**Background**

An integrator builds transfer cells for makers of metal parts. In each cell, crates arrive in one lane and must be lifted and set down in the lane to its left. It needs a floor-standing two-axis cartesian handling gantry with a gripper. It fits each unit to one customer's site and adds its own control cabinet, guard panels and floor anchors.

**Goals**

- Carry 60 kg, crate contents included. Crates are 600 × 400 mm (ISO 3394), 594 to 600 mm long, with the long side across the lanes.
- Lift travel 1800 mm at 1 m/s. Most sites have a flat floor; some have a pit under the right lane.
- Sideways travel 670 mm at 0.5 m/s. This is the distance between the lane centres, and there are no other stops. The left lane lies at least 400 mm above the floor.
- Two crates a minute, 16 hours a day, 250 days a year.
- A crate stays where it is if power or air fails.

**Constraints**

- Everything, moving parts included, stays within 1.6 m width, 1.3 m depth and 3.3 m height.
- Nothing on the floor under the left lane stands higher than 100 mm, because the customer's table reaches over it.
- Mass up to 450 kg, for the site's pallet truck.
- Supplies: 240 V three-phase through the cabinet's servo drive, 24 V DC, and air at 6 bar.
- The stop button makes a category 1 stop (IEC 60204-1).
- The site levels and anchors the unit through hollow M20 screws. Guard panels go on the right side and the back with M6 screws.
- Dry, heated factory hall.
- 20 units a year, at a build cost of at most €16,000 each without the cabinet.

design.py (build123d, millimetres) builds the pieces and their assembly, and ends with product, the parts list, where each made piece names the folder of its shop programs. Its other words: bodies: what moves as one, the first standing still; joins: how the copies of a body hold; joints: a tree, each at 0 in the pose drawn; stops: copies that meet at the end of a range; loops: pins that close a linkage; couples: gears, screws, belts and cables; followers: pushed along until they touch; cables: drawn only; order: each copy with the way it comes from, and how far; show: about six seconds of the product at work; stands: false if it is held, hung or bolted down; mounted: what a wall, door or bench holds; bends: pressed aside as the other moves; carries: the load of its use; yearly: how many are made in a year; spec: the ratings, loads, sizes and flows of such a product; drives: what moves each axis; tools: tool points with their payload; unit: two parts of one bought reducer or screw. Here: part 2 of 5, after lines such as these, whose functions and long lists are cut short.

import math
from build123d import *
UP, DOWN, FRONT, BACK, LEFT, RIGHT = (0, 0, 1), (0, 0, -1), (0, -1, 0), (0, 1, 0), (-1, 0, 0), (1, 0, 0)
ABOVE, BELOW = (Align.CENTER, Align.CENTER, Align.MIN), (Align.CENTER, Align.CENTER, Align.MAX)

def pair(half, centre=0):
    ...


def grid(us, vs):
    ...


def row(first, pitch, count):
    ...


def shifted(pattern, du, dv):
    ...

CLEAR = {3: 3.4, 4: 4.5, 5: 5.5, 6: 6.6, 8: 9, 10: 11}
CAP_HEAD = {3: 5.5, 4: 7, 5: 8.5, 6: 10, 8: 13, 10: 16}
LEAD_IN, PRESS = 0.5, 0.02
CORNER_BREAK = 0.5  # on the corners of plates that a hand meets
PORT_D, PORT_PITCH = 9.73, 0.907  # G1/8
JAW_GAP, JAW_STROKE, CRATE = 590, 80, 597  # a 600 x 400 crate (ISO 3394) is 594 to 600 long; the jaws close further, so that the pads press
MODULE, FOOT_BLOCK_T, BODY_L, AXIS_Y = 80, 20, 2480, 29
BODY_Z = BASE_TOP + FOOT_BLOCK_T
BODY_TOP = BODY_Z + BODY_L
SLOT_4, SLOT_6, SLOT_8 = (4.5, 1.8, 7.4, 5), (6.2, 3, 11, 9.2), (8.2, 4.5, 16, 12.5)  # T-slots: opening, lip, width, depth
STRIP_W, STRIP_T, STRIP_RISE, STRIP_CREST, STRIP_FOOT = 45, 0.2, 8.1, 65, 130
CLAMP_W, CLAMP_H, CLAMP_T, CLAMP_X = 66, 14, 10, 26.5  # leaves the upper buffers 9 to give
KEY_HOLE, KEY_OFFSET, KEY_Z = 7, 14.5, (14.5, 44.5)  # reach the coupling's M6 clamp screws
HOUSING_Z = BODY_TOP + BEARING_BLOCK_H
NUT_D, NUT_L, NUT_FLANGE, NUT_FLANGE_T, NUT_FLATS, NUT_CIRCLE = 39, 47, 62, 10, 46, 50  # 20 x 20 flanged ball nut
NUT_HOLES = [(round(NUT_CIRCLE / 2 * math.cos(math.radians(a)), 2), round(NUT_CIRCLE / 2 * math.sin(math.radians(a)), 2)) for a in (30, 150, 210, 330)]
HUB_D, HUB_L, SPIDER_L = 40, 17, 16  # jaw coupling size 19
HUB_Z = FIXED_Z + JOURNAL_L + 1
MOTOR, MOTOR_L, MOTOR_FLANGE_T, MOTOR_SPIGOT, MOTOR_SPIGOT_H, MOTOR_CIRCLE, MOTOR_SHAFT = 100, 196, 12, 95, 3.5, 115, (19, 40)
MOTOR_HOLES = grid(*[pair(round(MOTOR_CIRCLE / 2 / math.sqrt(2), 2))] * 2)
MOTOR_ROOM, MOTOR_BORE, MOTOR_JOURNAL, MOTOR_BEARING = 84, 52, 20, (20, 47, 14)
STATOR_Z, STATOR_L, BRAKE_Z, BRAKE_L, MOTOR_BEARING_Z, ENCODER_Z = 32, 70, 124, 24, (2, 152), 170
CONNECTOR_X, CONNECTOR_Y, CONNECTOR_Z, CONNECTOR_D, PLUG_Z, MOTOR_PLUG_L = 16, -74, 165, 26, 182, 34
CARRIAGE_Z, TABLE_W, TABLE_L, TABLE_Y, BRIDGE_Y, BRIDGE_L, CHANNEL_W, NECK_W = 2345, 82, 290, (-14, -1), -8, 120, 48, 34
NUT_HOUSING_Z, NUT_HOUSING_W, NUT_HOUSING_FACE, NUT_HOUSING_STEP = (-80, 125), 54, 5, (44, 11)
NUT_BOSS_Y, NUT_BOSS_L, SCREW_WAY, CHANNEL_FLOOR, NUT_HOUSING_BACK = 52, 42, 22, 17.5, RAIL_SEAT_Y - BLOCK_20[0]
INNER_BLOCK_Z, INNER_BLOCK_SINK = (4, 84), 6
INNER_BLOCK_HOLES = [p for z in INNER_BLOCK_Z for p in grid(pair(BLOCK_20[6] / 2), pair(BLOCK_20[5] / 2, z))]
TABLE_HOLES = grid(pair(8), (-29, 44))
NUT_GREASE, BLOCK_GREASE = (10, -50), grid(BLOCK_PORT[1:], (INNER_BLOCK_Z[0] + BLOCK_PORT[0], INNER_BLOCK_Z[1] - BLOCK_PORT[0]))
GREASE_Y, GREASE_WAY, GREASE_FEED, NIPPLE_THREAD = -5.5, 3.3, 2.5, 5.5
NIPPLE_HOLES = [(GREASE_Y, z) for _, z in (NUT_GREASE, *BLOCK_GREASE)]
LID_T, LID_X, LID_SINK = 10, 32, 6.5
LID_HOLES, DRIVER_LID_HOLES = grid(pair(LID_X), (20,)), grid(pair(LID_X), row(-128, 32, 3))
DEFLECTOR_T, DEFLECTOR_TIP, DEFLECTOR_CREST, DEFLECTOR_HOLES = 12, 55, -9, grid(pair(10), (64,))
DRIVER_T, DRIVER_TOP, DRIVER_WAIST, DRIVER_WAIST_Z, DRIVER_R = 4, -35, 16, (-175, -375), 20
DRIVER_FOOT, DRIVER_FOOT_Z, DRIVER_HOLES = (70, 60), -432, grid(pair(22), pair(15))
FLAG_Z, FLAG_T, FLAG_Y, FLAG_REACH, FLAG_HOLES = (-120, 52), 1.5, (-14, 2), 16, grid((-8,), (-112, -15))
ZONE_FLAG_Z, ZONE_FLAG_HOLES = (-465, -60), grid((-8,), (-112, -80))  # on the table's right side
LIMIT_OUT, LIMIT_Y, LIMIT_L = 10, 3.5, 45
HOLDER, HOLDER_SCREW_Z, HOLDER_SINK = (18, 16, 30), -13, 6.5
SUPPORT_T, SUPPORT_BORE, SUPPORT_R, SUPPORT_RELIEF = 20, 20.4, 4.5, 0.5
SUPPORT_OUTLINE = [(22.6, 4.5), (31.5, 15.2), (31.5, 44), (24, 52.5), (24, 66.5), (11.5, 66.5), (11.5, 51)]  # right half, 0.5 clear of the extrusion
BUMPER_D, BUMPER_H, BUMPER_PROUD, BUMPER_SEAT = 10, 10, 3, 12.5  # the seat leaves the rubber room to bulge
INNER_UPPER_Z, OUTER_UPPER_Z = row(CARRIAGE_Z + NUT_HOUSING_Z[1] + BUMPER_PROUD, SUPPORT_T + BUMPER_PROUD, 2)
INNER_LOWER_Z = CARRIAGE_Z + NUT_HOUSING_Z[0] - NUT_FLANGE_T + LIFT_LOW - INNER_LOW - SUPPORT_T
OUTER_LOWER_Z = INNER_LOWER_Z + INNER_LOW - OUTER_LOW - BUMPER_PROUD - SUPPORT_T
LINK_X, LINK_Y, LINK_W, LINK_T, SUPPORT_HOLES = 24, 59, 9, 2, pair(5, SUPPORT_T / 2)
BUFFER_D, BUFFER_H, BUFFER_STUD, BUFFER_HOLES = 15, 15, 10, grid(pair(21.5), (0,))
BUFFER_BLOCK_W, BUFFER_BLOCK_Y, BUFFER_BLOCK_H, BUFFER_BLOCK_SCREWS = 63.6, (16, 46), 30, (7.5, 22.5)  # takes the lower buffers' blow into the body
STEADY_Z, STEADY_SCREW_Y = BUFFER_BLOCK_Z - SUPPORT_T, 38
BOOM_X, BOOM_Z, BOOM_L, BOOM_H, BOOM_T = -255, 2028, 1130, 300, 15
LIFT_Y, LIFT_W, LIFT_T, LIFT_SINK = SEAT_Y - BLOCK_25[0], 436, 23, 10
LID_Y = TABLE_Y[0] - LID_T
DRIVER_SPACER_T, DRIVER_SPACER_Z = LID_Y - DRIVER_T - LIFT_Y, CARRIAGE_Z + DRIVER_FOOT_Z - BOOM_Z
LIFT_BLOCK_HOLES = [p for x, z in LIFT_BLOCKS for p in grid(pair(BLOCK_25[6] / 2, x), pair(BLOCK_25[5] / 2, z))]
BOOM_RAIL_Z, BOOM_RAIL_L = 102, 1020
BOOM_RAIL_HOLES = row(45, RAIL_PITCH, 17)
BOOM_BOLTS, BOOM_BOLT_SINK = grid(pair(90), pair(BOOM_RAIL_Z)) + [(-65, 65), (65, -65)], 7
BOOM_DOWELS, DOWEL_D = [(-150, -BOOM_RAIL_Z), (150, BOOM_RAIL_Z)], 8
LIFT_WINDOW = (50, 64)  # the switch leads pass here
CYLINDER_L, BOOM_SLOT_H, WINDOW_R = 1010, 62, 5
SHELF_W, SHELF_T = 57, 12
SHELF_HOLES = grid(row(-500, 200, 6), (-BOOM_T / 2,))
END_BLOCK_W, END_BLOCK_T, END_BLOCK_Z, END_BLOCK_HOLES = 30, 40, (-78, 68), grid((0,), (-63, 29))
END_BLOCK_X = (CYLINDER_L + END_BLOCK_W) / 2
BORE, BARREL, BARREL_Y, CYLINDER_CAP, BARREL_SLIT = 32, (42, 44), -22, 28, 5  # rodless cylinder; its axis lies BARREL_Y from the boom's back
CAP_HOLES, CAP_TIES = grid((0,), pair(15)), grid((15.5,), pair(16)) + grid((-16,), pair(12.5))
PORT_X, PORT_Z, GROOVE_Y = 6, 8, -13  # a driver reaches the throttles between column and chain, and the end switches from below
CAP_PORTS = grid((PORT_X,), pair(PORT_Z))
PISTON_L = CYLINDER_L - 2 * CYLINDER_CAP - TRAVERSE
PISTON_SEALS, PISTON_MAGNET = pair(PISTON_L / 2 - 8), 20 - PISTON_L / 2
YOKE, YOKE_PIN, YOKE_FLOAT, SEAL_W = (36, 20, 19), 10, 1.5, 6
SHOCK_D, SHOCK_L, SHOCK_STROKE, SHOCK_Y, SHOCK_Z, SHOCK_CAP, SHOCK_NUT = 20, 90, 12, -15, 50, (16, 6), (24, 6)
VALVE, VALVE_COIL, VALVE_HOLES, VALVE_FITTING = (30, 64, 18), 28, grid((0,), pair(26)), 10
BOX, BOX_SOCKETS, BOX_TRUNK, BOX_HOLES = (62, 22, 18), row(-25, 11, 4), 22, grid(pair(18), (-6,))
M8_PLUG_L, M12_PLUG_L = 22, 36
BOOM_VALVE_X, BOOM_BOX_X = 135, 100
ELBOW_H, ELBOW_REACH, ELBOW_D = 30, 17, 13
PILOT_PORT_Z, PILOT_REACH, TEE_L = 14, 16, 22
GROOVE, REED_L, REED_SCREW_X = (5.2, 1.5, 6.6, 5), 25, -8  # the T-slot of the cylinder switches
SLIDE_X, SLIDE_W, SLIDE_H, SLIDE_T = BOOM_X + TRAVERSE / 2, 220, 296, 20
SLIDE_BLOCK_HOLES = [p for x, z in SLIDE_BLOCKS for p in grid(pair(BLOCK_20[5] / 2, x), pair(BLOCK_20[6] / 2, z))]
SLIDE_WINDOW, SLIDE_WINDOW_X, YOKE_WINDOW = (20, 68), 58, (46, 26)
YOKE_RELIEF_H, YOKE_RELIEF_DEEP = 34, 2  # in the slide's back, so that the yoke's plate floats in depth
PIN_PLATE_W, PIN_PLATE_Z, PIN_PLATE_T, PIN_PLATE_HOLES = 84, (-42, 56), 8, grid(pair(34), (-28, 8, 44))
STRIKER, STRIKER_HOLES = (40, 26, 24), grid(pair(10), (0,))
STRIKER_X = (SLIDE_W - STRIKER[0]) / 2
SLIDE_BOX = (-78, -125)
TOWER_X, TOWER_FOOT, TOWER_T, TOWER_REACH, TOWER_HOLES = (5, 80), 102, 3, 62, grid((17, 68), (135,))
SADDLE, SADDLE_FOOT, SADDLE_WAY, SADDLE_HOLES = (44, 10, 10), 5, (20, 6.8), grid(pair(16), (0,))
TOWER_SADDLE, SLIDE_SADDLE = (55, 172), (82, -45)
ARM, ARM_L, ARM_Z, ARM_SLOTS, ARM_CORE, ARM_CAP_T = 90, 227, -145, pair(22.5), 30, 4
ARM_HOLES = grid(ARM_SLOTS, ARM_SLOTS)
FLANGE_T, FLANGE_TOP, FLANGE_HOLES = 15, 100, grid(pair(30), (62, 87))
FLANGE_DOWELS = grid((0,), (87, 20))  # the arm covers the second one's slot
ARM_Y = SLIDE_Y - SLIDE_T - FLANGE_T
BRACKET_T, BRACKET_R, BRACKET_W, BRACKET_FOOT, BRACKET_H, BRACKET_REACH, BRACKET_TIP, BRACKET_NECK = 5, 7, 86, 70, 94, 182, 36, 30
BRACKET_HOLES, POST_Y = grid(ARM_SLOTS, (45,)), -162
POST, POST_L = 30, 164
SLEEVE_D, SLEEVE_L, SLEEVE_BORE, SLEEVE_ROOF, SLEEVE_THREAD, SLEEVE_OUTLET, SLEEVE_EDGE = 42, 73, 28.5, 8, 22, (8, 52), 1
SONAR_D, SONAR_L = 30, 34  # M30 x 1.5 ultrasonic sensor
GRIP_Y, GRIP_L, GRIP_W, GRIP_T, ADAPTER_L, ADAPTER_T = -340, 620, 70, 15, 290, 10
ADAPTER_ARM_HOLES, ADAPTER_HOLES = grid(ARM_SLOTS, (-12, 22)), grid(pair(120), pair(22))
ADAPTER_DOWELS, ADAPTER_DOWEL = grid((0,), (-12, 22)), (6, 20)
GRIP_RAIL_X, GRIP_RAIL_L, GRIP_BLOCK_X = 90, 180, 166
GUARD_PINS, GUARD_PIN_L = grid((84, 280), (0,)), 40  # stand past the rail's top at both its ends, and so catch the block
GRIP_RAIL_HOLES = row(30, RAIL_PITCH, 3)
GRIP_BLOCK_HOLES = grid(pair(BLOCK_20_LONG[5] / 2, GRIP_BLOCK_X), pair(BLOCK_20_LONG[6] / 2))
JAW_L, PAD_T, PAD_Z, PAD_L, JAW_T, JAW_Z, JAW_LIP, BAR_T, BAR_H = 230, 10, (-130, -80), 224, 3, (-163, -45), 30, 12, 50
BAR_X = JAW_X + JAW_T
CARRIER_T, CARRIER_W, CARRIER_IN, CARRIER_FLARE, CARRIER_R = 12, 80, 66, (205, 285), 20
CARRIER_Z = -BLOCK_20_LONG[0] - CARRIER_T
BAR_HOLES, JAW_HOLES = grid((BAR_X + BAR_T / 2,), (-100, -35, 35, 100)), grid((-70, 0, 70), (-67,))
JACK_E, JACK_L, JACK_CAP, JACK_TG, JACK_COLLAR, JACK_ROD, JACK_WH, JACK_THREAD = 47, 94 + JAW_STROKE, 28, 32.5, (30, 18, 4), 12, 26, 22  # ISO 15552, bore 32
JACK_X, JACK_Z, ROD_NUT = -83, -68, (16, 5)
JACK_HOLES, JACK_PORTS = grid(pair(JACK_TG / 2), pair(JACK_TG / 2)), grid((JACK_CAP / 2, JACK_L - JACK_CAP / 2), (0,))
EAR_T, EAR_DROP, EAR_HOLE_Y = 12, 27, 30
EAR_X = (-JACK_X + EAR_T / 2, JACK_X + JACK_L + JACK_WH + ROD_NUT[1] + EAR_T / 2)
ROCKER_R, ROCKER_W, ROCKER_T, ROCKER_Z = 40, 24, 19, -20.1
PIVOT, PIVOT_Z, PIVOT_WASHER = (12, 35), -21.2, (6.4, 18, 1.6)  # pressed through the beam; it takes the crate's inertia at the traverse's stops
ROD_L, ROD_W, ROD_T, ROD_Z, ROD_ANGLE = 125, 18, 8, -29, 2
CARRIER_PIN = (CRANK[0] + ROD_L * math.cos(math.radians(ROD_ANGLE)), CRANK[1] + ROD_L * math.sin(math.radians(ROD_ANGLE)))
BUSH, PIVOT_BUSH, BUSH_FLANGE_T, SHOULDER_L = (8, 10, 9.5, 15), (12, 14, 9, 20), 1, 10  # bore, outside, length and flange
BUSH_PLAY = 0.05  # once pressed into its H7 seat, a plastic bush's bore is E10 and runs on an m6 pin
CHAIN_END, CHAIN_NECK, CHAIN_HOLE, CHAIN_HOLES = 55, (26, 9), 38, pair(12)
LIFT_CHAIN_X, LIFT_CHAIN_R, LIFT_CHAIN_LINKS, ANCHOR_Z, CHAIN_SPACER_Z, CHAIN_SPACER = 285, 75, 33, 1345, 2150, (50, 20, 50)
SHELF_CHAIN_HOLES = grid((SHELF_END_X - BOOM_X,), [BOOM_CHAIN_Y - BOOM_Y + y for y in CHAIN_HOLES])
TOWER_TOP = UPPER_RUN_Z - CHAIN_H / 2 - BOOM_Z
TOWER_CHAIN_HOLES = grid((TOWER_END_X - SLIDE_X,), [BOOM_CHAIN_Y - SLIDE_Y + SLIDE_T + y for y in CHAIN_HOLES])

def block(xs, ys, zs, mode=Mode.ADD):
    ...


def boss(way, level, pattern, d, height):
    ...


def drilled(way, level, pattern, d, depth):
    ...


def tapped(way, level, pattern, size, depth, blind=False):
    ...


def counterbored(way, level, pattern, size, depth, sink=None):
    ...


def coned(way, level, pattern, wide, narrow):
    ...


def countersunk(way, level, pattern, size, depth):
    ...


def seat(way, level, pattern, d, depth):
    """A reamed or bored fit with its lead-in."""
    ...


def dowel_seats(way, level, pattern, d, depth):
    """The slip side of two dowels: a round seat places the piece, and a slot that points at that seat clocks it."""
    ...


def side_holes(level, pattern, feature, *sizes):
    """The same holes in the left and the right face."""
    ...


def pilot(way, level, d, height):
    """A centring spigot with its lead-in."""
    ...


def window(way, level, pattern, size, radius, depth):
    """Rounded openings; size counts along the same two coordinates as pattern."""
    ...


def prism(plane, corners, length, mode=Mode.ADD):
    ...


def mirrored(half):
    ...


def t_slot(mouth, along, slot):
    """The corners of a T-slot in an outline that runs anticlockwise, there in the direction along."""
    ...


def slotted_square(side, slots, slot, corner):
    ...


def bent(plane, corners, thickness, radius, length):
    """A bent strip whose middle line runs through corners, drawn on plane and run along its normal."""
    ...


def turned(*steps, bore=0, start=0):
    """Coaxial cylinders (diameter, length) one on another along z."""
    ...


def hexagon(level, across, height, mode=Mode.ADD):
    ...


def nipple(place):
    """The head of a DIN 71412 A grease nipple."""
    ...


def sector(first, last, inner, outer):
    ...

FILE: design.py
def make_coupling_hub(bore, upper=False):
    """Clamp hub with three jaws, which face the spider."""
    base, jaws = (HUB_L + SPIDER_L, HUB_L + 1) if upper else (0, HUB_L)
    screw_z = HOUSING_Z + KEY_Z[upper] - HUB_Z
    with BuildPart() as hub:
        turned((HUB_D, HUB_L), bore=bore, start=base)
        for angle in row(60 * upper, 120, 3):
            prism(Plane.XY.offset(jaws), sector(angle - 20, angle + 20, 11, HUB_D / 2 - 0.1), SPIDER_L - 1)
        block(pair(0.5), (0, HUB_D), (base, base + HUB_L), Mode.SUBTRACT)  # slit
        drilled(RIGHT, HUB_D / 2, [(KEY_OFFSET, screw_z)], CAP_HEAD[6] + 0.4, HUB_D / 2 - 3)
        boss(RIGHT, -8, [(KEY_OFFSET, screw_z)], 6, 11)  # the clamp screw across it
        boss(RIGHT, 3, [(KEY_OFFSET, screw_z)], CAP_HEAD[6], 6)
    return hub.part


def make_spider():
    with BuildPart() as spider:
        turned((20, SPIDER_L), bore=13, start=HUB_L)
        for angle in row(30, 60, 6):
            prism(Plane.XY.offset(HUB_L), sector(angle - 10, angle + 10, 9, HUB_D / 2 - 0.1), SPIDER_L)
    return spider.part


def screw_channel():
    """Open at the nut housing's top."""
    low, high = NUT_HOUSING_Z[0] + NUT_BOSS_L + 2, NUT_HOUSING_Z[1] + SCREW_WAY
    with BuildSketch(Plane(origin=(0, NUT_HOUSING_BACK, (low + high) / 2), x_dir=RIGHT, z_dir=BACK)) as channel:
        RectangleRounded(SCREW_WAY + 1, high - low, 7)
    return channel.sketch


def make_nut_housing():
    low, high = NUT_HOUSING_Z
    back, (step_w, step_y) = NUT_HOUSING_BACK, NUT_HOUSING_STEP
    with BuildPart() as housing:
        block(pair(NUT_HOUSING_W / 2), (step_y, back), NUT_HOUSING_Z)
        block(pair(step_w / 2), (NUT_HOUSING_FACE, step_y), NUT_HOUSING_Z)
        block(pair(NUT_HOUSING_W / 2), (back, NUT_BOSS_Y), (low, low + NUT_BOSS_L))
        extrude(screw_channel(), amount=back - CHANNEL_FLOOR, dir=FRONT, mode=Mode.SUBTRACT)
        drilled(DOWN, low, [(0, AXIS_Y)], SCREW_WAY, NUT_BOSS_L + 15)
        seat(DOWN, low, [(0, AXIS_Y)], NUT_D, NUT_L - NUT_FLANGE_T + 1)
        tapped(DOWN, low, shifted(NUT_HOLES, 0, AXIS_Y), 5, 12, blind=True)
        counterbored(FRONT, NUT_HOUSING_FACE, INNER_BLOCK_HOLES, 5, back - NUT_HOUSING_FACE, INNER_BLOCK_SINK)
        tapped(FRONT, NUT_HOUSING_FACE, TABLE_HOLES, 6, AXIS_Y - NUT_HOUSING_FACE)
        drilled(FRONT, NUT_HOUSING_FACE, [NUT_GREASE], GREASE_WAY, AXIS_Y - NUT_HOUSING_FACE)
        drilled(FRONT, NUT_HOUSING_FACE, BLOCK_GREASE, GREASE_WAY, back - NUT_HOUSING_FACE)
    return housing.part


def make_carriage_table():
    front, back = TABLE_Y
    with BuildPart() as table:
        block(pair(TABLE_W / 2), TABLE_Y, pair(TABLE_L / 2))
        window(FRONT, front, grid((0,), pair(BRIDGE_L / 2 + TABLE_L / 2)), (CHANNEL_W, TABLE_L), 6, back - front)
        block(pair(CHANNEL_W / 2), (front, BRIDGE_Y), pair(TABLE_L / 2), Mode.SUBTRACT)  # the cover strip's way
        block(pair(NECK_W / 2), (back, NUT_HOUSING_FACE), pair(BRIDGE_L / 2))
        counterbored(FRONT, BRIDGE_Y, TABLE_HOLES, 6, NUT_HOUSING_FACE - BRIDGE_Y)
        tapped(FRONT, front, LID_HOLES + DRIVER_LID_HOLES, 6, back - front)
        tapped(LEFT, -TABLE_W / 2, FLAG_HOLES, 3, 8, blind=True)
        tapped(RIGHT, TABLE_W / 2, ZONE_FLAG_HOLES, 3, 8, blind=True)
        tapped(RIGHT, TABLE_W / 2, NIPPLE_HOLES, 6, NIPPLE_THREAD + 2, blind=True)
        for x, z in (NUT_GREASE, *BLOCK_GREASE):
            drilled(RIGHT, TABLE_W / 2, [(GREASE_Y, z)], GREASE_WAY, TABLE_W / 2 - x + 2)
            drilled(BACK, NUT_HOUSING_FACE, [(x, z)], GREASE_FEED, NUT_HOUSING_FACE - GREASE_Y)
    return table.part


def make_grease_nipple():
    with BuildPart() as fitting:
        nipple(Location())
        boss(DOWN, 0, [(0, 0)], 6, NIPPLE_THREAD)
        drilled(DOWN, -NIPPLE_THREAD, [(0, 0)], GREASE_FEED, NIPPLE_THREAD + 3)
    return fitting.part


def make_carriage_lid():
    with BuildPart() as lid:
        block(pair(TABLE_W / 2), (LID_Y, TABLE_Y[0]), pair(TABLE_L / 2))
        counterbored(FRONT, LID_Y, LID_HOLES, 6, LID_T, LID_SINK)
        drilled(FRONT, LID_Y, DRIVER_LID_HOLES, CLEAR[6], LID_T)
        tapped(FRONT, LID_Y, DEFLECTOR_HOLES + [(x, -z) for x, z in DEFLECTOR_HOLES], 4, LID_T)
    return lid.part


def make_deflector():
    """Lays the cover strip back on the body."""
    end, under, crest = TABLE_L / 2, -STRIP_T - 0.4, DEFLECTOR_CREST
    with BuildPart() as deflector:
        block(pair(TABLE_W / 2), (TABLE_Y[0] - LID_T + 0.5, under), (end + 0.2, end + DEFLECTOR_T))
        chamfer(deflector.edges().filter_by(Axis.X).group_by(Axis.Z)[-1].sort_by(Axis.Y)[0], 5)
        tongue = [(TABLE_Y[0], end + 1), (TABLE_Y[0], DEFLECTOR_TIP), (crest, DEFLECTOR_TIP), (crest, STRIP_CREST + 8), (under, STRIP_FOOT + 4), (under, end + 1)]
        prism(Plane.YZ.offset(1 - CHANNEL_W / 2), tongue, CHANNEL_W - 2)
        countersunk(BACK, crest, DEFLECTOR_HOLES, 4, crest - TABLE_Y[0])
    return deflector.part


def make_cover_strip():
    """Heights count from the carriage, which lifts it."""
    path = [(0, BODY_Z + 1 - CARRIAGE_Z), (0, -STRIP_FOOT), (-STRIP_RISE, -STRIP_CREST), (-STRIP_RISE, STRIP_CREST), (0, STRIP_FOOT), (0, BODY_TOP - 1 - CARRIAGE_Z)]
    with BuildPart() as strip:
        prism(Plane.YZ.offset(-STRIP_W / 2), path + shifted(path[::-1], -STRIP_T, 0), STRIP_W)
    return strip.part


def make_strip_clamp():
    with BuildPart() as clamp:
        block(pair(CLAMP_W / 2), (-CLAMP_T, 0), pair(CLAMP_H / 2))
        chamfer(clamp.edges().filter_by(Axis.Z).group_by(Axis.Y)[0], 2)
        counterbored(FRONT, -CLAMP_T, grid(pair(CLAMP_X), (0,)), 4, CLAMP_T)
    return clamp.part


def support_blank():
    """The left side stands back, to let the other pair's link pass."""
    left = [(SUPPORT_RELIEF * (x == LINK_X) - x, y) for x, y in reversed(SUPPORT_OUTLINE)]
    with BuildSketch() as outline:
        with BuildLine():
            Polyline(*SUPPORT_OUTLINE, *left, close=True)
        make_face()
        hollows = (SUPPORT_OUTLINE[3], SUPPORT_OUTLINE[6], left[0], left[3])
        fillet([v for v in outline.vertices() if any(math.dist((v.X, v.Y), p) < 0.01 for p in hollows)], SUPPORT_R)
    extrude(outline.sketch, amount=SUPPORT_T, dir=UP)
    seat(UP, SUPPORT_T, [(0, AXIS_Y)], SUPPORT_BORE, SUPPORT_T)
    coned(DOWN, 0, [(0, AXIS_Y)], SUPPORT_BORE + 2 * LEAD_IN, SUPPORT_BORE)


def travelling_support(way, level):
    """The bumpers' seats lie in the face that looks along way."""
    support_blank()
    drilled(way, level, shifted(BUFFER_HOLES, 0, AXIS_Y), BUMPER_SEAT, BUMPER_H - BUMPER_PROUD)
    tapped(way, level, shifted(BUFFER_HOLES, 0, AXIS_Y), 4, SUPPORT_T)
    tapped(RIGHT, LINK_X, grid((LINK_Y,), SUPPORT_HOLES), 3, 7.5, blind=True)


def make_screw_support():
    with BuildPart() as support:
        travelling_support(DOWN, 0)
        drilled(UP, SUPPORT_T, shifted(NUT_HOLES, 0, AXIS_Y), 9.5, SUPPORT_T)  # room for the nut's screw heads
    return support.part


def make_outer_screw_support():
    """It rides upside down, with its link on the left."""
    with BuildPart() as support:
        travelling_support(UP, SUPPORT_T)
    return support.part


def make_steady():
    with BuildPart() as steady:
        support_blank()
        side_holes(SUPPORT_OUTLINE[1][0], [(STEADY_SCREW_Y, SUPPORT_T / 2)], tapped, 6, 13.5, True)
    return steady.part


def make_buffer_block():
    with BuildPart() as stop:
        block(pair(BUFFER_BLOCK_W / 2), BUFFER_BLOCK_Y, (0, BUFFER_BLOCK_H))
        drilled(UP, BUFFER_BLOCK_H, [(0, AXIS_Y)], SCREW_WAY, BUFFER_BLOCK_H)
        tapped(UP, BUFFER_BLOCK_H, shifted(BUFFER_HOLES, 0, AXIS_Y), 4, BUFFER_STUD + 2, blind=True)
        side_holes(BUFFER_BLOCK_W / 2, grid((STEADY_SCREW_Y,), BUFFER_BLOCK_SCREWS), tapped, 6, 13.5, True)
    return stop.part


def support_link(length):
    with BuildPart() as link:
        block((0, LINK_T), pair(LINK_W / 2), (0, length))
        drilled(RIGHT, LINK_T, grid((0,), [*SUPPORT_HOLES, *(length - z for z in SUPPORT_HOLES)]), CLEAR[3], LINK_T)
    return link.part


def make_inner_support_link():
    return support_link(INNER_UPPER_Z + SUPPORT_T - INNER_LOWER_Z)


def make_outer_support_link():
    return support_link(OUTER_UPPER_Z + SUPPORT_T - OUTER_LOWER_Z)


def make_buffer():
    with BuildPart() as buffer:
        turned((4, BUFFER_STUD), (BUFFER_D, BUFFER_H), start=-BUFFER_STUD)
        fillet(buffer.faces().sort_by(Axis.Z)[-1].edges(), 2)
    return buffer.part


def make_bumper():
    with BuildPart() as bumper:
        turned((4, BUFFER_STUD), (BUMPER_D, BUMPER_H), start=-BUFFER_STUD)
        fillet(bumper.faces().sort_by(Axis.Z)[-1].edges(), 1)
    return bumper.part


def make_lift_driver():
    """Its back lies on y = 0."""
    foot, (low, high) = DRIVER_FOOT[0] / 2, pair(DRIVER_FOOT[1] / 2, DRIVER_FOOT_Z)
    right = [(TABLE_W / 2, DRIVER_TOP), (TABLE_W / 2, -TABLE_L / 2), *grid((DRIVER_WAIST / 2,), DRIVER_WAIST_Z), (foot, high), (foot, low)]
    with BuildPart() as driver:
        prism(Plane.XZ, mirrored(right), DRIVER_T)
        fillet(driver.edges().filter_by(Axis.Y).filter_by_position(Axis.X, -DRIVER_WAIST, DRIVER_WAIST), DRIVER_R)
        fillet([edge for edge in driver.edges().filter_by(Axis.Y) if abs(edge.center().X) > DRIVER_WAIST], 3)
        drilled(BACK, 0, DRIVER_LID_HOLES, CLEAR[6], DRIVER_T)
        drilled(BACK, 0, shifted(DRIVER_HOLES, 0, DRIVER_FOOT_Z), CLEAR[8], DRIVER_T)
    return driver.part


def make_driver_spacer():
    with BuildPart() as spacer:
        block(pair(DRIVER_FOOT[0] / 2), (0, DRIVER_SPACER_T), pair(DRIVER_FOOT[1] / 2))
        drilled(FRONT, 0, DRIVER_HOLES, CLEAR[8], DRIVER_SPACER_T)
    return spacer.part


def flag_angle(side, zs, holes):
    """Lies on the table's left (-1) or right (1) side, x = 0."""
    web, face = side * FLAG_T / 2, FLAG_Y[1] - FLAG_T / 2
    with BuildPart() as flag:
        bent(Plane.XY.offset(zs[0]), [(web, FLAG_Y[0]), (web, face), (side * FLAG_REACH, face)], FLAG_T, FLAG_T, zs[1] - zs[0])
        drilled((side, 0, 0), side * FLAG_T, holes, CLEAR[3], FLAG_T)
    return flag.part


def make_switch_flag():
    return flag_angle(-1, FLAG_Z, FLAG_HOLES)


def make_zone_flag():
    return flag_angle(1, ZONE_FLAG_Z, ZONE_FLAG_HOLES)


def make_switch_holder():
    out, deep, high = HOLDER
    with BuildPart() as holder:
        block((-out, 0), pair(deep / 2), (9 - high, 9))
        drilled(FRONT, -deep / 2, [(-LIMIT_OUT, 0)], 8, deep)  # M8 x 1
        counterbored(LEFT, -out, [(0, HOLDER_SCREW_Z)], 4, out, HOLDER_SINK)
    return holder.part


def make_limit_switch():
    with BuildPart() as switch:
        turned((7, 0.5), (8, LIMIT_L - 6.5), (6, 6))
    return switch.part


def make_motor_housing():
    with BuildPart() as housing:
        with BuildSketch():
            RectangleRounded(MOTOR, MOTOR, 6)
        extrude(amount=MOTOR_FLANGE_T)
        with BuildSketch(Plane.XY.offset(MOTOR_FLANGE_T)):
            RectangleRounded(MOTOR, MOTOR, 6)
            Circle(MOTOR / 2 + 7, mode=Mode.INTERSECT)
            with Locations(*MOTOR_HOLES):
                Circle(11, mode=Mode.SUBTRACT)  # key room over the flange screws
        extrude(amount=MOTOR_L - MOTOR_FLANGE_T)
        chamfer(housing.faces().sort_by(Axis.Z)[-1].edges(), 2)
        with BuildSketch(Plane.XY.offset(BRAKE_Z - 4), Plane.XY.offset(ENCODER_Z - 4)):  # seams of the brake housing and the encoder cover
            Rectangle(2 * MOTOR, 2 * MOTOR)
            Rectangle(MOTOR - 1.2, MOTOR - 1.2, mode=Mode.SUBTRACT)
        extrude(amount=0.8, mode=Mode.SUBTRACT)
        pilot(DOWN, 0, MOTOR_SPIGOT, MOTOR_SPIGOT_H)
        boss(FRONT, -MOTOR / 2, [(0, 66)], 10, 4)  # earth stud
        drilled(UP, MOTOR_FLANGE_T, MOTOR_HOLES, CLEAR[8], MOTOR_FLANGE_T)
        for top, d, depth in ((BRAKE_Z + BRAKE_L, MOTOR_ROOM, BRAKE_Z + BRAKE_L - 18), (MOTOR_L - 4, MOTOR_ROOM, MOTOR_L - 4 - ENCODER_Z), (ENCODER_Z, MOTOR_JOURNAL + 0.4, ENCODER_Z + MOTOR_SPIGOT_H)):
            drilled(UP, top, [(0, 0)], d, depth)
        for z in MOTOR_BEARING_Z:
            drilled(UP, z + MOTOR_BEARING[2], [(0, 0)], MOTOR_BEARING[1], MOTOR_BEARING[2])
    return housing.part


def make_motor_stator():
    with BuildPart() as stator:
        turned((MOTOR_ROOM - 6, 11), (MOTOR_ROOM, STATOR_L), (MOTOR_ROOM - 6, 11), bore=MOTOR_BORE, start=STATOR_Z - 11)  # winding heads and stack
        with Locations((0, 0, STATOR_Z)):
            with PolarLocations(MOTOR_BORE / 2, 12):
                Box(8, 2.5, STATOR_L, align=ABOVE, mode=Mode.SUBTRACT)
    return stator.part


def make_motor_rotor():
    with BuildPart() as rotor:
        turned(MOTOR_SHAFT, (MOTOR_JOURNAL, ENCODER_Z - 1), (9, 13), start=-MOTOR_SHAFT[1])
        chamfer(rotor.faces().sort_by(Axis.Z)[0].edges(), LEAD_IN)
        turned((MOTOR_BORE - 1.6, STATOR_L), start=STATOR_Z)
        with Locations((0, 0, STATOR_Z)):
            with PolarLocations(MOTOR_BORE / 2, 10):
                Box(8, 2, STATOR_L, align=ABOVE, mode=Mode.SUBTRACT)  # between the ten magnets
        turned((70, 4), start=BRAKE_Z - 4.3)  # brake disc
    return rotor.part


def make_motor_bearing():
    with BuildPart() as bearing:
        turned(MOTOR_BEARING[1:], bore=MOTOR_JOURNAL + 0.06)
    return bearing.part


def make_motor_brake():
    with BuildPart() as brake:
        turned((74, 4), (MOTOR_ROOM - 4, BRAKE_L - 4), bore=28, start=BRAKE_Z)
    return brake.part


def make_motor_encoder():
    with BuildPart() as encoder:
        turned((46, 14), bore=9.4, start=ENCODER_Z)
    return encoder.part


def make_encoder_board():
    with BuildPart() as board:
        turned((44, 1.6), start=ENCODER_Z + 14)
        for x, y in grid(pair(9), pair(8)):
            block(pair(5, x), pair(4, y), (ENCODER_Z + 15, ENCODER_Z + 17.5))
    return board.part


def make_motor_connector():
    """Angled M23 socket; the origin lies under its mouth, on the motor's flange."""
    reach = -CONNECTOR_Y - MOTOR / 2
    with BuildPart() as connector:
        block(pair(CONNECTOR_D / 2), (reach - 4, reach), pair(CONNECTOR_D / 2, CONNECTOR_Z - 14))
        boss(FRONT, reach, [(0, CONNECTOR_Z - 14)], 20, reach)
        turned((CONNECTOR_D, PLUG_Z - CONNECTOR_Z + 28), (23, 8), start=CONNECTOR_Z - 28)
        fillet(connector.faces().sort_by(Axis.Z)[0].edges(), 3)
    return connector.part


def make_motor_plug():
    with BuildPart() as plug:
        turned((CONNECTOR_D + 1, 14), (22, MOTOR_PLUG_L - 22), (17, 8))
        drilled(DOWN, 0, [(0, 0)], 23, 8.5)
    return plug.part


# ======== Lift plate and boom ========
def make_lift_plate():
    with BuildPart() as plate:
        block(pair(LIFT_W / 2), (-LIFT_T, 0), pair(BOOM_H / 2))
        chamfer(plate.edges().filter_by(Axis.Y), CORNER_BREAK)
        window(BACK, 0, [(0, 0)], LIFT_WINDOW, 9, LIFT_T)
        counterbored(FRONT, -LIFT_T, LIFT_BLOCK_HOLES, 6, LIFT_T, LIFT_SINK)
        tapped(BACK, 0, shifted(DRIVER_HOLES, 0, DRIVER_SPACER_Z), 8, LIFT_T)
        counterbored(BACK, 0, BOOM_BOLTS, 10, LIFT_T, BOOM_BOLT_SINK)
        dowel_seats(FRONT, -LIFT_T, BOOM_DOWELS, DOWEL_D, LIFT_T)
        tapped(BACK, 0, shifted(VALVE_HOLES, BOOM_VALVE_X, 0) + [(BOOM_BOX_X - v, u) for u, v in BOX_HOLES], 4, LIFT_T)
    return plate.part


def make_boom_plate():
    with BuildPart() as plate:
        block(pair(BOOM_L / 2), (-BOOM_T, 0), pair(BOOM_H / 2))
        chamfer(plate.edges().filter_by(Axis.Y), CORNER_BREAK)
        window(BACK, 0, [(0, 0)], (CYLINDER_L + 2, BOOM_SLOT_H), 9, BOOM_T)
        tapped(FRONT, -BOOM_T, grid([x - BOOM_RAIL_L / 2 for x in BOOM_RAIL_HOLES], pair(BOOM_RAIL_Z)), 5, BOOM_T)
        tapped(FRONT, -BOOM_T, [p for x in pair(END_BLOCK_X) for p in shifted(END_BLOCK_HOLES, x, 0)], 8, BOOM_T)
        tapped(BACK, 0, shifted(BOOM_BOLTS, -BOOM_X, 0), 10, BOOM_T)
        seat(BACK, 0, shifted(BOOM_DOWELS, -BOOM_X, 0), DOWEL_D - PRESS, BOOM_T)
        tapped(BACK, 0, [(LIFT_CHAIN_X - BOOM_X + x, CHAIN_SPACER_Z - BOOM_Z) for x in CHAIN_HOLES], 5, BOOM_T)
        tapped(UP, BOOM_H / 2, SHELF_HOLES, 5, 15, blind=True)
    return plate.part


def make_chain_shelf():
    with BuildPart() as shelf:
        block(pair(BOOM_L / 2), (-SHELF_W, 0), (0, SHELF_T))
        countersunk(UP, SHELF_T, SHELF_HOLES, 5, SHELF_T)
        tapped(UP, SHELF_T, SHELF_CHAIN_HOLES, 5, SHELF_T)
    return shelf.part


def make_end_block():
    """Stands on the boom's front, y = 0."""
    with BuildPart() as end:
        block(pair(END_BLOCK_W / 2), (-END_BLOCK_T, 0), END_BLOCK_Z)
        counterbored(FRONT, -END_BLOCK_T, END_BLOCK_HOLES, 8, END_BLOCK_T)
        drilled(RIGHT, END_BLOCK_W / 2, [(SHOCK_Y, SHOCK_Z)], SHOCK_D, END_BLOCK_W)  # M20 x 1.5
        drilled(RIGHT, END_BLOCK_W / 2, shifted(CAP_HOLES, BARREL_Y + BOOM_T, 0), CLEAR[5], END_BLOCK_W)
    return end.part


def make_rodless_barrel():
    half = CYLINDER_L / 2 - CYLINDER_CAP
    with BuildPart() as barrel:
        block(pair(half), pair(BARREL[0] / 2), pair(BARREL[1] / 2))
        chamfer(barrel.edges().filter_by(Axis.X), 2.5)
        drilled(RIGHT, half, [(0, 0)], BORE, 2 * half)
        block(pair(half), (-BARREL[0], 0), pair(BARREL_SLIT / 2), Mode.SUBTRACT)
        prism(Plane.YZ.offset(-half), t_slot((GROOVE_Y, -BARREL[1] / 2), (1, 0), GROOVE), 2 * half, Mode.SUBTRACT)
        side_holes(half, CAP_TIES, tapped, 4, 14)
    return barrel.part


def make_rodless_cap(side):
    """Both air ports are in the right cap."""
    with BuildPart() as cap:
        block(pair(CYLINDER_CAP / 2), pair(BARREL[0] / 2), pair(BARREL[1] / 2))
        chamfer(cap.edges().filter_by(Axis.X), 1.5)
        tapped((side, 0, 0), side * CYLINDER_CAP / 2, CAP_HOLES, 5, 13)
        counterbored((side, 0, 0), side * CYLINDER_CAP / 2, CAP_TIES, 4, CYLINDER_CAP)
        block(pair(CYLINDER_CAP / 2, -side), pair(GROOVE[2] / 2, GROOVE_Y), pair(GROOVE[3], -BARREL[1] / 2), Mode.SUBTRACT)  # the end switch goes in here
        if side > 0:
            drilled(BACK, BARREL[0] / 2, CAP_PORTS, PORT_D, 8)
    return cap.part


def make_rodless_piston():
    face = -BARREL[0] / 2 - 0.3
    with BuildPart() as piston:
        boss(RIGHT, -PISTON_L / 2, [(0, 0)], BORE - 0.2, PISTON_L)
        for x in (*PISTON_SEALS, PISTON_MAGNET):
            drilled(RIGHT, x + SEAL_W / 2, [(0, 0)], BORE, SEAL_W)
        boss(RIGHT, -PISTON_L / 2, [(0, 0)], BORE - 8, PISTON_L)
        block(pair(50), (face, 0), pair(BARREL_SLIT / 2 - 0.1))
        block(pair(60), (face - 1.2, face), pair(14))
        block(pair(YOKE[0] / 2), (face - YOKE[2], face), pair(YOKE[1] / 2))
        seat(FRONT, face - YOKE[2], grid((0,), pair(YOKE_FLOAT)), YOKE_PIN + 0.05, YOKE[2] - 2)  # a slot: the driver pin floats in height and depth
        block(pair(YOKE_PIN / 2 + 0.025), (face - YOKE[2], face - 2), pair(YOKE_FLOAT), Mode.SUBTRACT)
    return piston.part


def make_piston_ring(outside):
    with BuildPart() as ring:
        turned((outside, SEAL_W), bore=BORE - 8, start=-SEAL_W / 2)
    return ring.part


def make_shock_body():
    """The stop face lies on z = 0."""
    with BuildPart() as body:
        turned((SHOCK_D, SHOCK_L), start=-SHOCK_L)
        chamfer(body.edges().filter_by(GeomType.CIRCLE), 0.8)
        drilled(UP, 0, [(0, 0)], SHOCK_CAP[0] + 0.4, SHOCK_CAP[1])
        drilled(UP, 0, [(0, 0)], 6.1, 50)
        hexagon(-SHOCK_L, 6, 5, Mode.SUBTRACT)
    return body.part


def make_shock_plunger():
    with BuildPart() as plunger:
        turned((6, 40), SHOCK_CAP, start=-40 - SHOCK_CAP[1])
        chamfer(plunger.faces().sort_by(Axis.Z)[-1].edges(), 1)
    return plunger.part


def make_valve():
    """Outlets on +x, silencers on -x, supply on top, the coils' lead at -y."""
    w, l, t = VALVE
    with BuildPart() as valve:
        block(pair(w / 2), pair(l / 2), (0, t))
        block(pair(w / 2 - 2), pair(l / 2 + VALVE_COIL), (0.5, t - 0.5))
        boss(RIGHT, w / 2, grid(pair(PORT_Z), (t / 2,)), 12, VALVE_FITTING)
        boss(LEFT, -w / 2, grid(pair(PORT_Z), (t / 2,)), 11, 5)
        boss(UP, t, [(0, 0)], 12, VALVE_FITTING)
        boss(FRONT, -l / 2 - VALVE_COIL, [(0, t / 2)], 9, 8)
        drilled(FRONT, -l / 2 - VALVE_COIL - 8, [(0, t / 2)], 4.2, 8)
        drilled(UP, t, VALVE_HOLES, CLEAR[4], t)
    return valve.part


def make_sensor_box():
    """Four M8 ports and the M12 trunk socket lie along its +y side."""
    w, h, t = BOX
    with BuildPart() as box:
        block(pair(w / 2), pair(h / 2), (0, t))
        fillet(box.edges().filter_by(Axis.Z), 2)
        drilled(BACK, h / 2, grid(BOX_SOCKETS, (t / 2,)), 8, 7)
        drilled(BACK, h / 2, [(BOX_TRUNK, t / 2)], 12, 9)
        drilled(UP, t, BOX_HOLES, CLEAR[4], t)
    return box.part


def make_sensor_plug():
    with BuildPart() as plug:
        turned((8, 6), (10, 8), (8.5, M8_PLUG_L - 8), start=-6)
    return plug.part


def make_trunk_plug():
    with BuildPart() as plug:
        turned((12, 8), (14.5, 12), (13, M12_PLUG_L - 20), (10, 8), start=-8)
    return plug.part


def make_throttle(check=False):
    """One-way flow control elbow, G1/8 for 6 mm tube; the tube leaves along +x. With a check valve, its pilot tube leaves along -y."""
    with BuildPart() as elbow:
        turned((PORT_D, 6), start=-6)
        hexagon(0, ELBOW_D, 5)
        turned((ELBOW_D - 1, ELBOW_H + 1.5), start=5)
        boss(RIGHT, 0, [(0, ELBOW_H)], ELBOW_D - 2, ELBOW_REACH)
        if check:
            turned((ELBOW_D + 3, 16), start=PILOT_PORT_Z - 8)
            boss(FRONT, 0, [(0, PILOT_PORT_Z)], 9, PILOT_REACH)
            drilled(FRONT, -PILOT_REACH, [(0, PILOT_PORT_Z)], 4.1, 10)
        drilled(DOWN, -6, [(0, 0)], 4, ELBOW_H + 8)
        drilled(RIGHT, ELBOW_REACH, [(0, ELBOW_H)], 4, ELBOW_REACH)
        drilled(RIGHT, ELBOW_REACH, [(0, ELBOW_H)], 6.1, 11)
    return elbow.part


def make_pilot_tee():
    """Its stem goes into a 6 mm push-in port at z = 0; the 4 mm branch leaves along +x."""
    with BuildPart() as tee:
        turned((6.1 + PRESS, 10), (ELBOW_D - 2, TEE_L), start=-10)
        boss(RIGHT, 0, [(0, 6)], 9, PILOT_REACH)
        drilled(UP, TEE_L, [(0, 0)], 4, TEE_L + 10)
        drilled(UP, TEE_L, [(0, 0)], 6.1, 11)
        drilled(RIGHT, PILOT_REACH, [(0, 6)], 2.5, PILOT_REACH)
        drilled(RIGHT, PILOT_REACH, [(0, 6)], 4.1, 10)
    return tee.part


def make_cylinder_switch():
    with BuildPart() as switch:
        opening, lip, width, depth = GROOVE
        prism(Plane.YZ.offset(-REED_L / 2), t_slot((0, 0), (0, 1), (opening - 0.2, lip, width - 0.3, depth - 0.2)), REED_L)
        drilled(BACK, 0, [(REED_SCREW_X, 0)], 3, depth)
    return switch.part


# ======== Slide, arm and part sensor ========
def yoke_relief():
    """Open into the slide's window at each end."""
    with BuildSketch(Plane(origin=(0, 0, 0), x_dir=RIGHT, z_dir=BACK)) as relief:
        RectangleRounded(2 * (SLIDE_WINDOW_X + WINDOW_R), YOKE_RELIEF_H, WINDOW_R)
    return relief.sketch

def make_slide_plate():
    front = -SLIDE_T
    with BuildPart() as plate:
        block(pair(SLIDE_W / 2), (front, 0), pair(SLIDE_H / 2))
        chamfer(plate.edges().filter_by(Axis.Y), CORNER_BREAK)
        window(FRONT, front, grid(pair(SLIDE_WINDOW_X), (0,)), SLIDE_WINDOW, WINDOW_R, SLIDE_T)
        window(FRONT, front, [(0, 0)], YOKE_WINDOW, WINDOW_R, SLIDE_T)
        extrude(yoke_relief(), amount=YOKE_RELIEF_DEEP, dir=FRONT, mode=Mode.SUBTRACT)
        counterbored(FRONT, front, SLIDE_BLOCK_HOLES, 5, SLIDE_T)
        counterbored(FRONT, front, [p for x in pair(STRIKER_X) for p in shifted(STRIKER_HOLES, x, SHOCK_Z)], 6, SLIDE_T)
        tapped(FRONT, front, PIN_PLATE_HOLES + TOWER_HOLES, 5, SLIDE_T)
        tapped(FRONT, front, shifted(FLANGE_HOLES, 0, ARM_Z), 8, SLIDE_T)
        seat(FRONT, front, shifted(FLANGE_DOWELS, 0, ARM_Z), DOWEL_D - PRESS, SLIDE_T)
        tapped(FRONT, front, shifted(BOX_HOLES, *SLIDE_BOX) + shifted(SADDLE_HOLES, *SLIDE_SADDLE), 4, SLIDE_T)
    return plate.part


def make_pin_plate():
    with BuildPart() as plate:
        block(pair(PIN_PLATE_W / 2), (-PIN_PLATE_T, 0), PIN_PLATE_Z)
        countersunk(FRONT, -PIN_PLATE_T, PIN_PLATE_HOLES, 5, PIN_PLATE_T)
        seat(FRONT, -PIN_PLATE_T, [(0, 0)], YOKE_PIN - PRESS, PIN_PLATE_T)
    return plate.part


def make_striker():
    with BuildPart() as striker:
        block(pair(STRIKER[0] / 2), (0, STRIKER[1]), pair(STRIKER[2] / 2))
        tapped(FRONT, 0, STRIKER_HOLES, 6, 14, blind=True)
    return striker.part


def make_chain_tower():
    """Its back lies on the slide's front, y = 0."""
    web, top = -TOWER_T / 2, TOWER_TOP - TOWER_T / 2
    with BuildPart() as tower:
        bent(Plane.YZ.offset(TOWER_X[0]), [(web, TOWER_FOOT), (web, top), (TOWER_REACH, top)], TOWER_T, TOWER_T, TOWER_X[1] - TOWER_X[0])
        drilled(FRONT, -TOWER_T, TOWER_HOLES, CLEAR[5], TOWER_T)
        drilled(FRONT, -TOWER_T, shifted(SADDLE_HOLES, *TOWER_SADDLE), CLEAR[4], TOWER_T)
        drilled(UP, TOWER_TOP, TOWER_CHAIN_HOLES, CLEAR[5], TOWER_T)
    return tower.part


def make_cable_saddle():
    w, t, h = SADDLE
    with BuildPart() as saddle:
        block(pair(w / 2), (-SADDLE_FOOT, 0), pair(h / 2))
        block(pair(SADDLE_WAY[0] / 2 + 2), (-t, 0), pair(h / 2))
        block(pair(SADDLE_WAY[0] / 2), (-SADDLE_WAY[1], 0), pair(h / 2), Mode.SUBTRACT)
        drilled(FRONT, -SADDLE_FOOT, SADDLE_HOLES, CLEAR[4], SADDLE_FOOT)
    return saddle.part


def make_arm_flange():
    """About the arm's axis; the arm stands on y = 0."""
    with BuildPart() as flange:
        block(pair(ARM / 2), (0, FLANGE_T), (-ARM / 2, FLANGE_TOP))
        counterbored(BACK, FLANGE_T, ARM_HOLES, 8, FLANGE_T)
        counterbored(FRONT, 0, FLANGE_HOLES, 8, FLANGE_T)
        dowel_seats(BACK, FLANGE_T, FLANGE_DOWELS, DOWEL_D, FLANGE_T)
    return flange.part


def arm_outline():
    return slotted_square(ARM, ARM_SLOTS, SLOT_8, 3)


def arm_hollow(grip=0):
    """A cross, which leaves stock for the four end screws."""
    a, b = ARM_CORE / 2 - 3 + grip, ARM_CORE + grip
    return mirrored([(a, -b), (a, -a), (b, -a), (b, a), (a, a), (a, b)])


def make_arm():
    with BuildPart() as arm:
        prism(Plane.XZ, arm_outline(), ARM_L)
        prism(Plane.XZ, arm_hollow(), ARM_L, Mode.SUBTRACT)
        tapped(BACK, 0, ARM_HOLES, 8, 22, blind=True)
        seat(DOWN, -ARM / 2, shifted(ADAPTER_DOWELS, 0, GRIP_Y - ARM_Y), ADAPTER_DOWEL[0] - PRESS, ARM / 2 - ARM_CORE)
    return arm.part


def make_arm_cap():
    with BuildPart() as cap:
        block(pair(ARM / 2), (-ARM_CAP_T, 0), pair(ARM / 2))
        chamfer(cap.edges().filter_by(Axis.Y), 3)
        prism(Plane.XZ.offset(-8), arm_hollow(PRESS), 8)
    return cap.part


def make_sensor_bracket():
    """Stands on the arm's top at its front end."""
    t, half = BRACKET_T / 2, BRACKET_W / 2
    with BuildPart() as bracket:
        bent(Plane.YZ.offset(-half), [(BRACKET_FOOT, t), (t, t), (t, BRACKET_H - t), (-BRACKET_REACH, BRACKET_H - t)], BRACKET_T, BRACKET_R, BRACKET_W)
        prism(Plane.XY, mirrored([(BRACKET_TIP / 2, -BRACKET_REACH), (half, -BRACKET_NECK), (half, BRACKET_FOOT)]), BRACKET_H, Mode.INTERSECT)
        drilled(UP, BRACKET_T, BRACKET_HOLES, CLEAR[8], BRACKET_T)
        drilled(UP, BRACKET_H, [(0, POST_Y)], CLEAR[8], BRACKET_T)
    return bracket.part


def post_outline():
    return slotted_square(POST, (0,), (6.2, 2, 11, 8), 2)


def make_sensor_post():
    with BuildPart() as post:
        prism(Plane.XY, post_outline(), POST_L)
        tapped(DOWN, 0, [(0, 0)], 8, 15, blind=True)
        tapped(UP, POST_L, [(0, 0)], 8, 15, blind=True)
    return post.part


def make_sensor_sleeve():
    """The mouth lies on z = 0."""
    with BuildPart() as sleeve:
        turned((SLEEVE_D, SLEEVE_L), bore=CLEAR[8])
        chamfer(sleeve.edges().filter_by(GeomType.CIRCLE).group_by(SortBy.RADIUS)[-1], SLEEVE_EDGE)
        drilled(DOWN, 0, [(0, 0)], SLEEVE_BORE, SLEEVE_L - SLEEVE_ROOF)
        seat(DOWN, 0, [(0, 0)], SONAR_D, SLEEVE_THREAD)  # M30 x 1.5
        drilled(BACK, SLEEVE_D / 2, [(0, SLEEVE_OUTLET[1])], SLEEVE_OUTLET[0], SLEEVE_D / 2)
    return sleeve.part


def make_part_sensor():
    with BuildPart() as sensor:
        turned((SONAR_D, 18), (SLEEVE_BORE - 2, SONAR_L - 18))
        drilled(DOWN, 0, [(0, 0)], SONAR_D - 6, 1)
    return sensor.part


# ======== Gripper ========
def make_gripper_adapter():
    with BuildPart() as adapter:
        block(pair(ADAPTER_L / 2), pair(GRIP_W / 2), (0, ADAPTER_T))
        countersunk(DOWN, 0, ADAPTER_ARM_HOLES, 8, ADAPTER_T)
        countersunk(UP, ADAPTER_T, ADAPTER_HOLES, 8, ADAPTER_T)
        dowel_seats(UP, ADAPTER_T, ADAPTER_DOWELS, ADAPTER_DOWEL[0], ADAPTER_T)
    return adapter.part


def make_gripper_beam():
    with BuildPart() as beam:
        block(pair(GRIP_L / 2), pair(GRIP_W / 2), (0, GRIP_T))
        tapped(DOWN, 0, [(side * (GRIP_RAIL_X + x), 0) for side in (-1, 1) for x in GRIP_RAIL_HOLES], 5, GRIP_T)
        tapped(DOWN, 0, ADAPTER_HOLES, 8, GRIP_T)
        seat(DOWN, 0, [(0, 0)], PIVOT[0] - PRESS, GRIP_T)
        seat(UP, GRIP_T, mirrored(GUARD_PINS), DOWEL_D - PRESS, GRIP_T)
    return beam.part


def carrier_outline():
    (neck, flare), end = CARRIER_FLARE, BAR_X + BAR_T
    half = [(CARRIER_IN, CARRIER_W / 2), (neck, CARRIER_W / 2), (flare, JAW_L / 2), (end, JAW_L / 2)]
    return [(x, -y) for x, y in half] + half[::-1]


def make_jaw_carrier():
    with BuildPart() as carrier:
        prism(Plane.XY, carrier_outline(), CARRIER_T)
        fillet(carrier.edges().filter_by(Axis.Z).group_by(Axis.X)[1], CARRIER_R)
        counterbored(DOWN, 0, GRIP_BLOCK_HOLES, 5, CARRIER_T)
        countersunk(UP, CARRIER_T, grid(EAR_X, pair(EAR_HOLE_Y)), 6, CARRIER_T)  # one pair serves on each side
        drilled(UP, CARRIER_T, BAR_HOLES, CLEAR[6], CARRIER_T)
        seat(DOWN, 0, [CARRIER_PIN], DOWEL_D - PRESS, CARRIER_T)
    return carrier.part


def ear_blank():
    """About the cylinder's axis."""
    top = CARRIER_Z - JACK_Z
    block(pair(EAR_T / 2), pair(CARRIER_W / 2), (-EAR_DROP, top))
    tapped(UP, top, grid((0,), pair(EAR_HOLE_Y)), 6, 15, blind=True)


def make_cylinder_ear():
    with BuildPart() as ear:
        ear_blank()
        seat(RIGHT, EAR_T / 2, [(0, 0)], JACK_COLLAR[0], EAR_T)
        drilled(RIGHT, EAR_T / 2, JACK_HOLES, CLEAR[6], EAR_T)
    return ear.part


def make_rod_ear():
    with BuildPart() as ear:
        ear_blank()
        drilled(RIGHT, EAR_T / 2, [(0, 0)], CLEAR[10], EAR_T)  # the rod finds its line before its two nuts are tightened
    return ear.part


def make_jaw_bar():
    """Hangs from z = 0."""
    with BuildPart() as bar:
        block((0, BAR_T), pair(JAW_L / 2), (-BAR_H, 0))
        tapped(UP, 0, shifted(BAR_HOLES, -BAR_X, 0), 6, 15, blind=True)
        tapped(LEFT, 0, shifted(JAW_HOLES, 0, -CARRIER_Z), 6, BAR_T)
    return bar.part


def make_jaw():
    web, lip = JAW_T / 2, JAW_Z[0] + JAW_T / 2
    with BuildPart() as jaw:
        bent(Plane.XZ.offset(-JAW_L / 2), [(web, JAW_Z[1]), (web, lip), (JAW_T - JAW_LIP, lip)], JAW_T, JAW_T + 1, JAW_L)
        drilled(LEFT, 0, JAW_HOLES, CLEAR[6], JAW_T)
    return jaw.part


def make_jaw_pad():
    with BuildPart() as pad:
        block((-PAD_T, 0), pair(PAD_L / 2), PAD_Z)
        fillet(pad.edges().filter_by(Axis.X), 4)
    return pad.part


def make_rocker():
    with BuildPart() as rocker:
        with BuildSketch():
            SlotCenterToCenter(2 * ROCKER_R, ROCKER_W, rotation=90)
        extrude(amount=ROCKER_T)
        seat(DOWN, 0, [(0, 0)], PIVOT_BUSH[1], ROCKER_T)
        coned(UP, ROCKER_T, [(0, 0)], PIVOT_BUSH[1] + 2 * LEAD_IN, PIVOT_BUSH[1])
        tapped(DOWN, 0, grid((0,), pair(ROCKER_R)), 6, ROCKER_T)
    return rocker.part


def make_jaw_link():
    with BuildPart() as link:
        with BuildSketch():
            with Locations((ROD_L / 2, 0)):
                SlotCenterToCenter(ROD_L, ROD_W)
        extrude(amount=ROD_T)
        seat(DOWN, 0, grid((0, ROD_L), (0,)), BUSH[1], ROD_T)
    return link.part


def make_bush(size):
    """As sold: pressing it in closes the bore. The flange lies under z = 0."""
    bore, outside, length, flange = size
    with BuildPart() as bush:
        turned((flange, BUSH_FLANGE_T), (outside + 2 * PRESS, length - BUSH_FLANGE_T), bore=bore + BUSH_PLAY + 2 * PRESS, start=-BUSH_FLANGE_T)
    return bush.part


def make_shoulder_screw():
    """ISO 7379, 8 x 10; the shoulder bears on z = 0."""
    with BuildPart() as screw:
        turned((6, 11), (BUSH[0] - 0.02, SHOULDER_L), (13, 5.5), start=-11)
        hexagon(SHOULDER_L + 2.2, 4, 3.3, Mode.SUBTRACT)
    return screw.part


def make_pivot_pin():
    """ISO 8735; the screw in its tapped end holds the rocker on."""
    with BuildPart() as pin:
        turned(PIVOT)
        chamfer(pin.edges().filter_by(GeomType.CIRCLE), 0.8)
        tapped(DOWN, 0, [(0, 0)], 6, 12, blind=True)
    return pin.part


def make_jaw_cylinder():
    """Along x from its rear face; the ports face +y."""
    collar, nose, tail = JACK_COLLAR
    with BuildPart() as body:
        for start in (0, JACK_L - JACK_CAP):
            block((start, start + JACK_CAP), pair(JACK_E / 2), pair(JACK_E / 2))
        fillet(body.edges().filter_by(Axis.X), 4.5)
        with BuildSketch(Plane.YZ.offset(JACK_CAP)):
            RectangleRounded(JACK_E - 2, JACK_E - 2, 5)
        extrude(amount=JACK_L - 2 * JACK_CAP)
        for u, v in ((0, -1), (-1, 0), (0, 1), (1, 0)):  # the lowest slot runs out through the rear cap
            start = 0 if v < 0 else JACK_CAP
            prism(Plane.YZ.offset(start), t_slot((u * JACK_E / 2, v * JACK_E / 2), (-v, u), (GROOVE[0], GROOVE[1] + 1, GROOVE[2], GROOVE[3] + 1)), JACK_L - JACK_CAP - start, Mode.SUBTRACT)
        boss(RIGHT, JACK_L, [(0, 0)], collar - 0.1, nose)
        boss(LEFT, 0, [(0, 0)], collar - 0.1, tail)
        drilled(RIGHT, JACK_L - JACK_CAP, [(0, 0)], BORE, JACK_L - 2 * JACK_CAP)
        drilled(RIGHT, JACK_L + nose, [(0, 0)], JACK_ROD + 0.1, nose + JACK_CAP)
        tapped(LEFT, 0, JACK_HOLES, 6, 16)
        tapped(RIGHT, JACK_L, JACK_HOLES, 6, 16)
        drilled(BACK, JACK_E / 2, JACK_PORTS, PORT_D, 8)
    return body.part


def make_jaw_piston():
    with BuildPart() as piston:
        boss(RIGHT, JACK_CAP, [(0, 0)], BORE - 0.1, JACK_L - 2 * JACK_CAP - JAW_STROKE)
        boss(RIGHT, JACK_CAP, [(0, 0)], JACK_ROD, JACK_L + JACK_WH - JACK_CAP)
        boss(RIGHT, JACK_L + JACK_WH, [(0, 0)], 10, JACK_THREAD)  # M10 x 1.25
    return piston.part
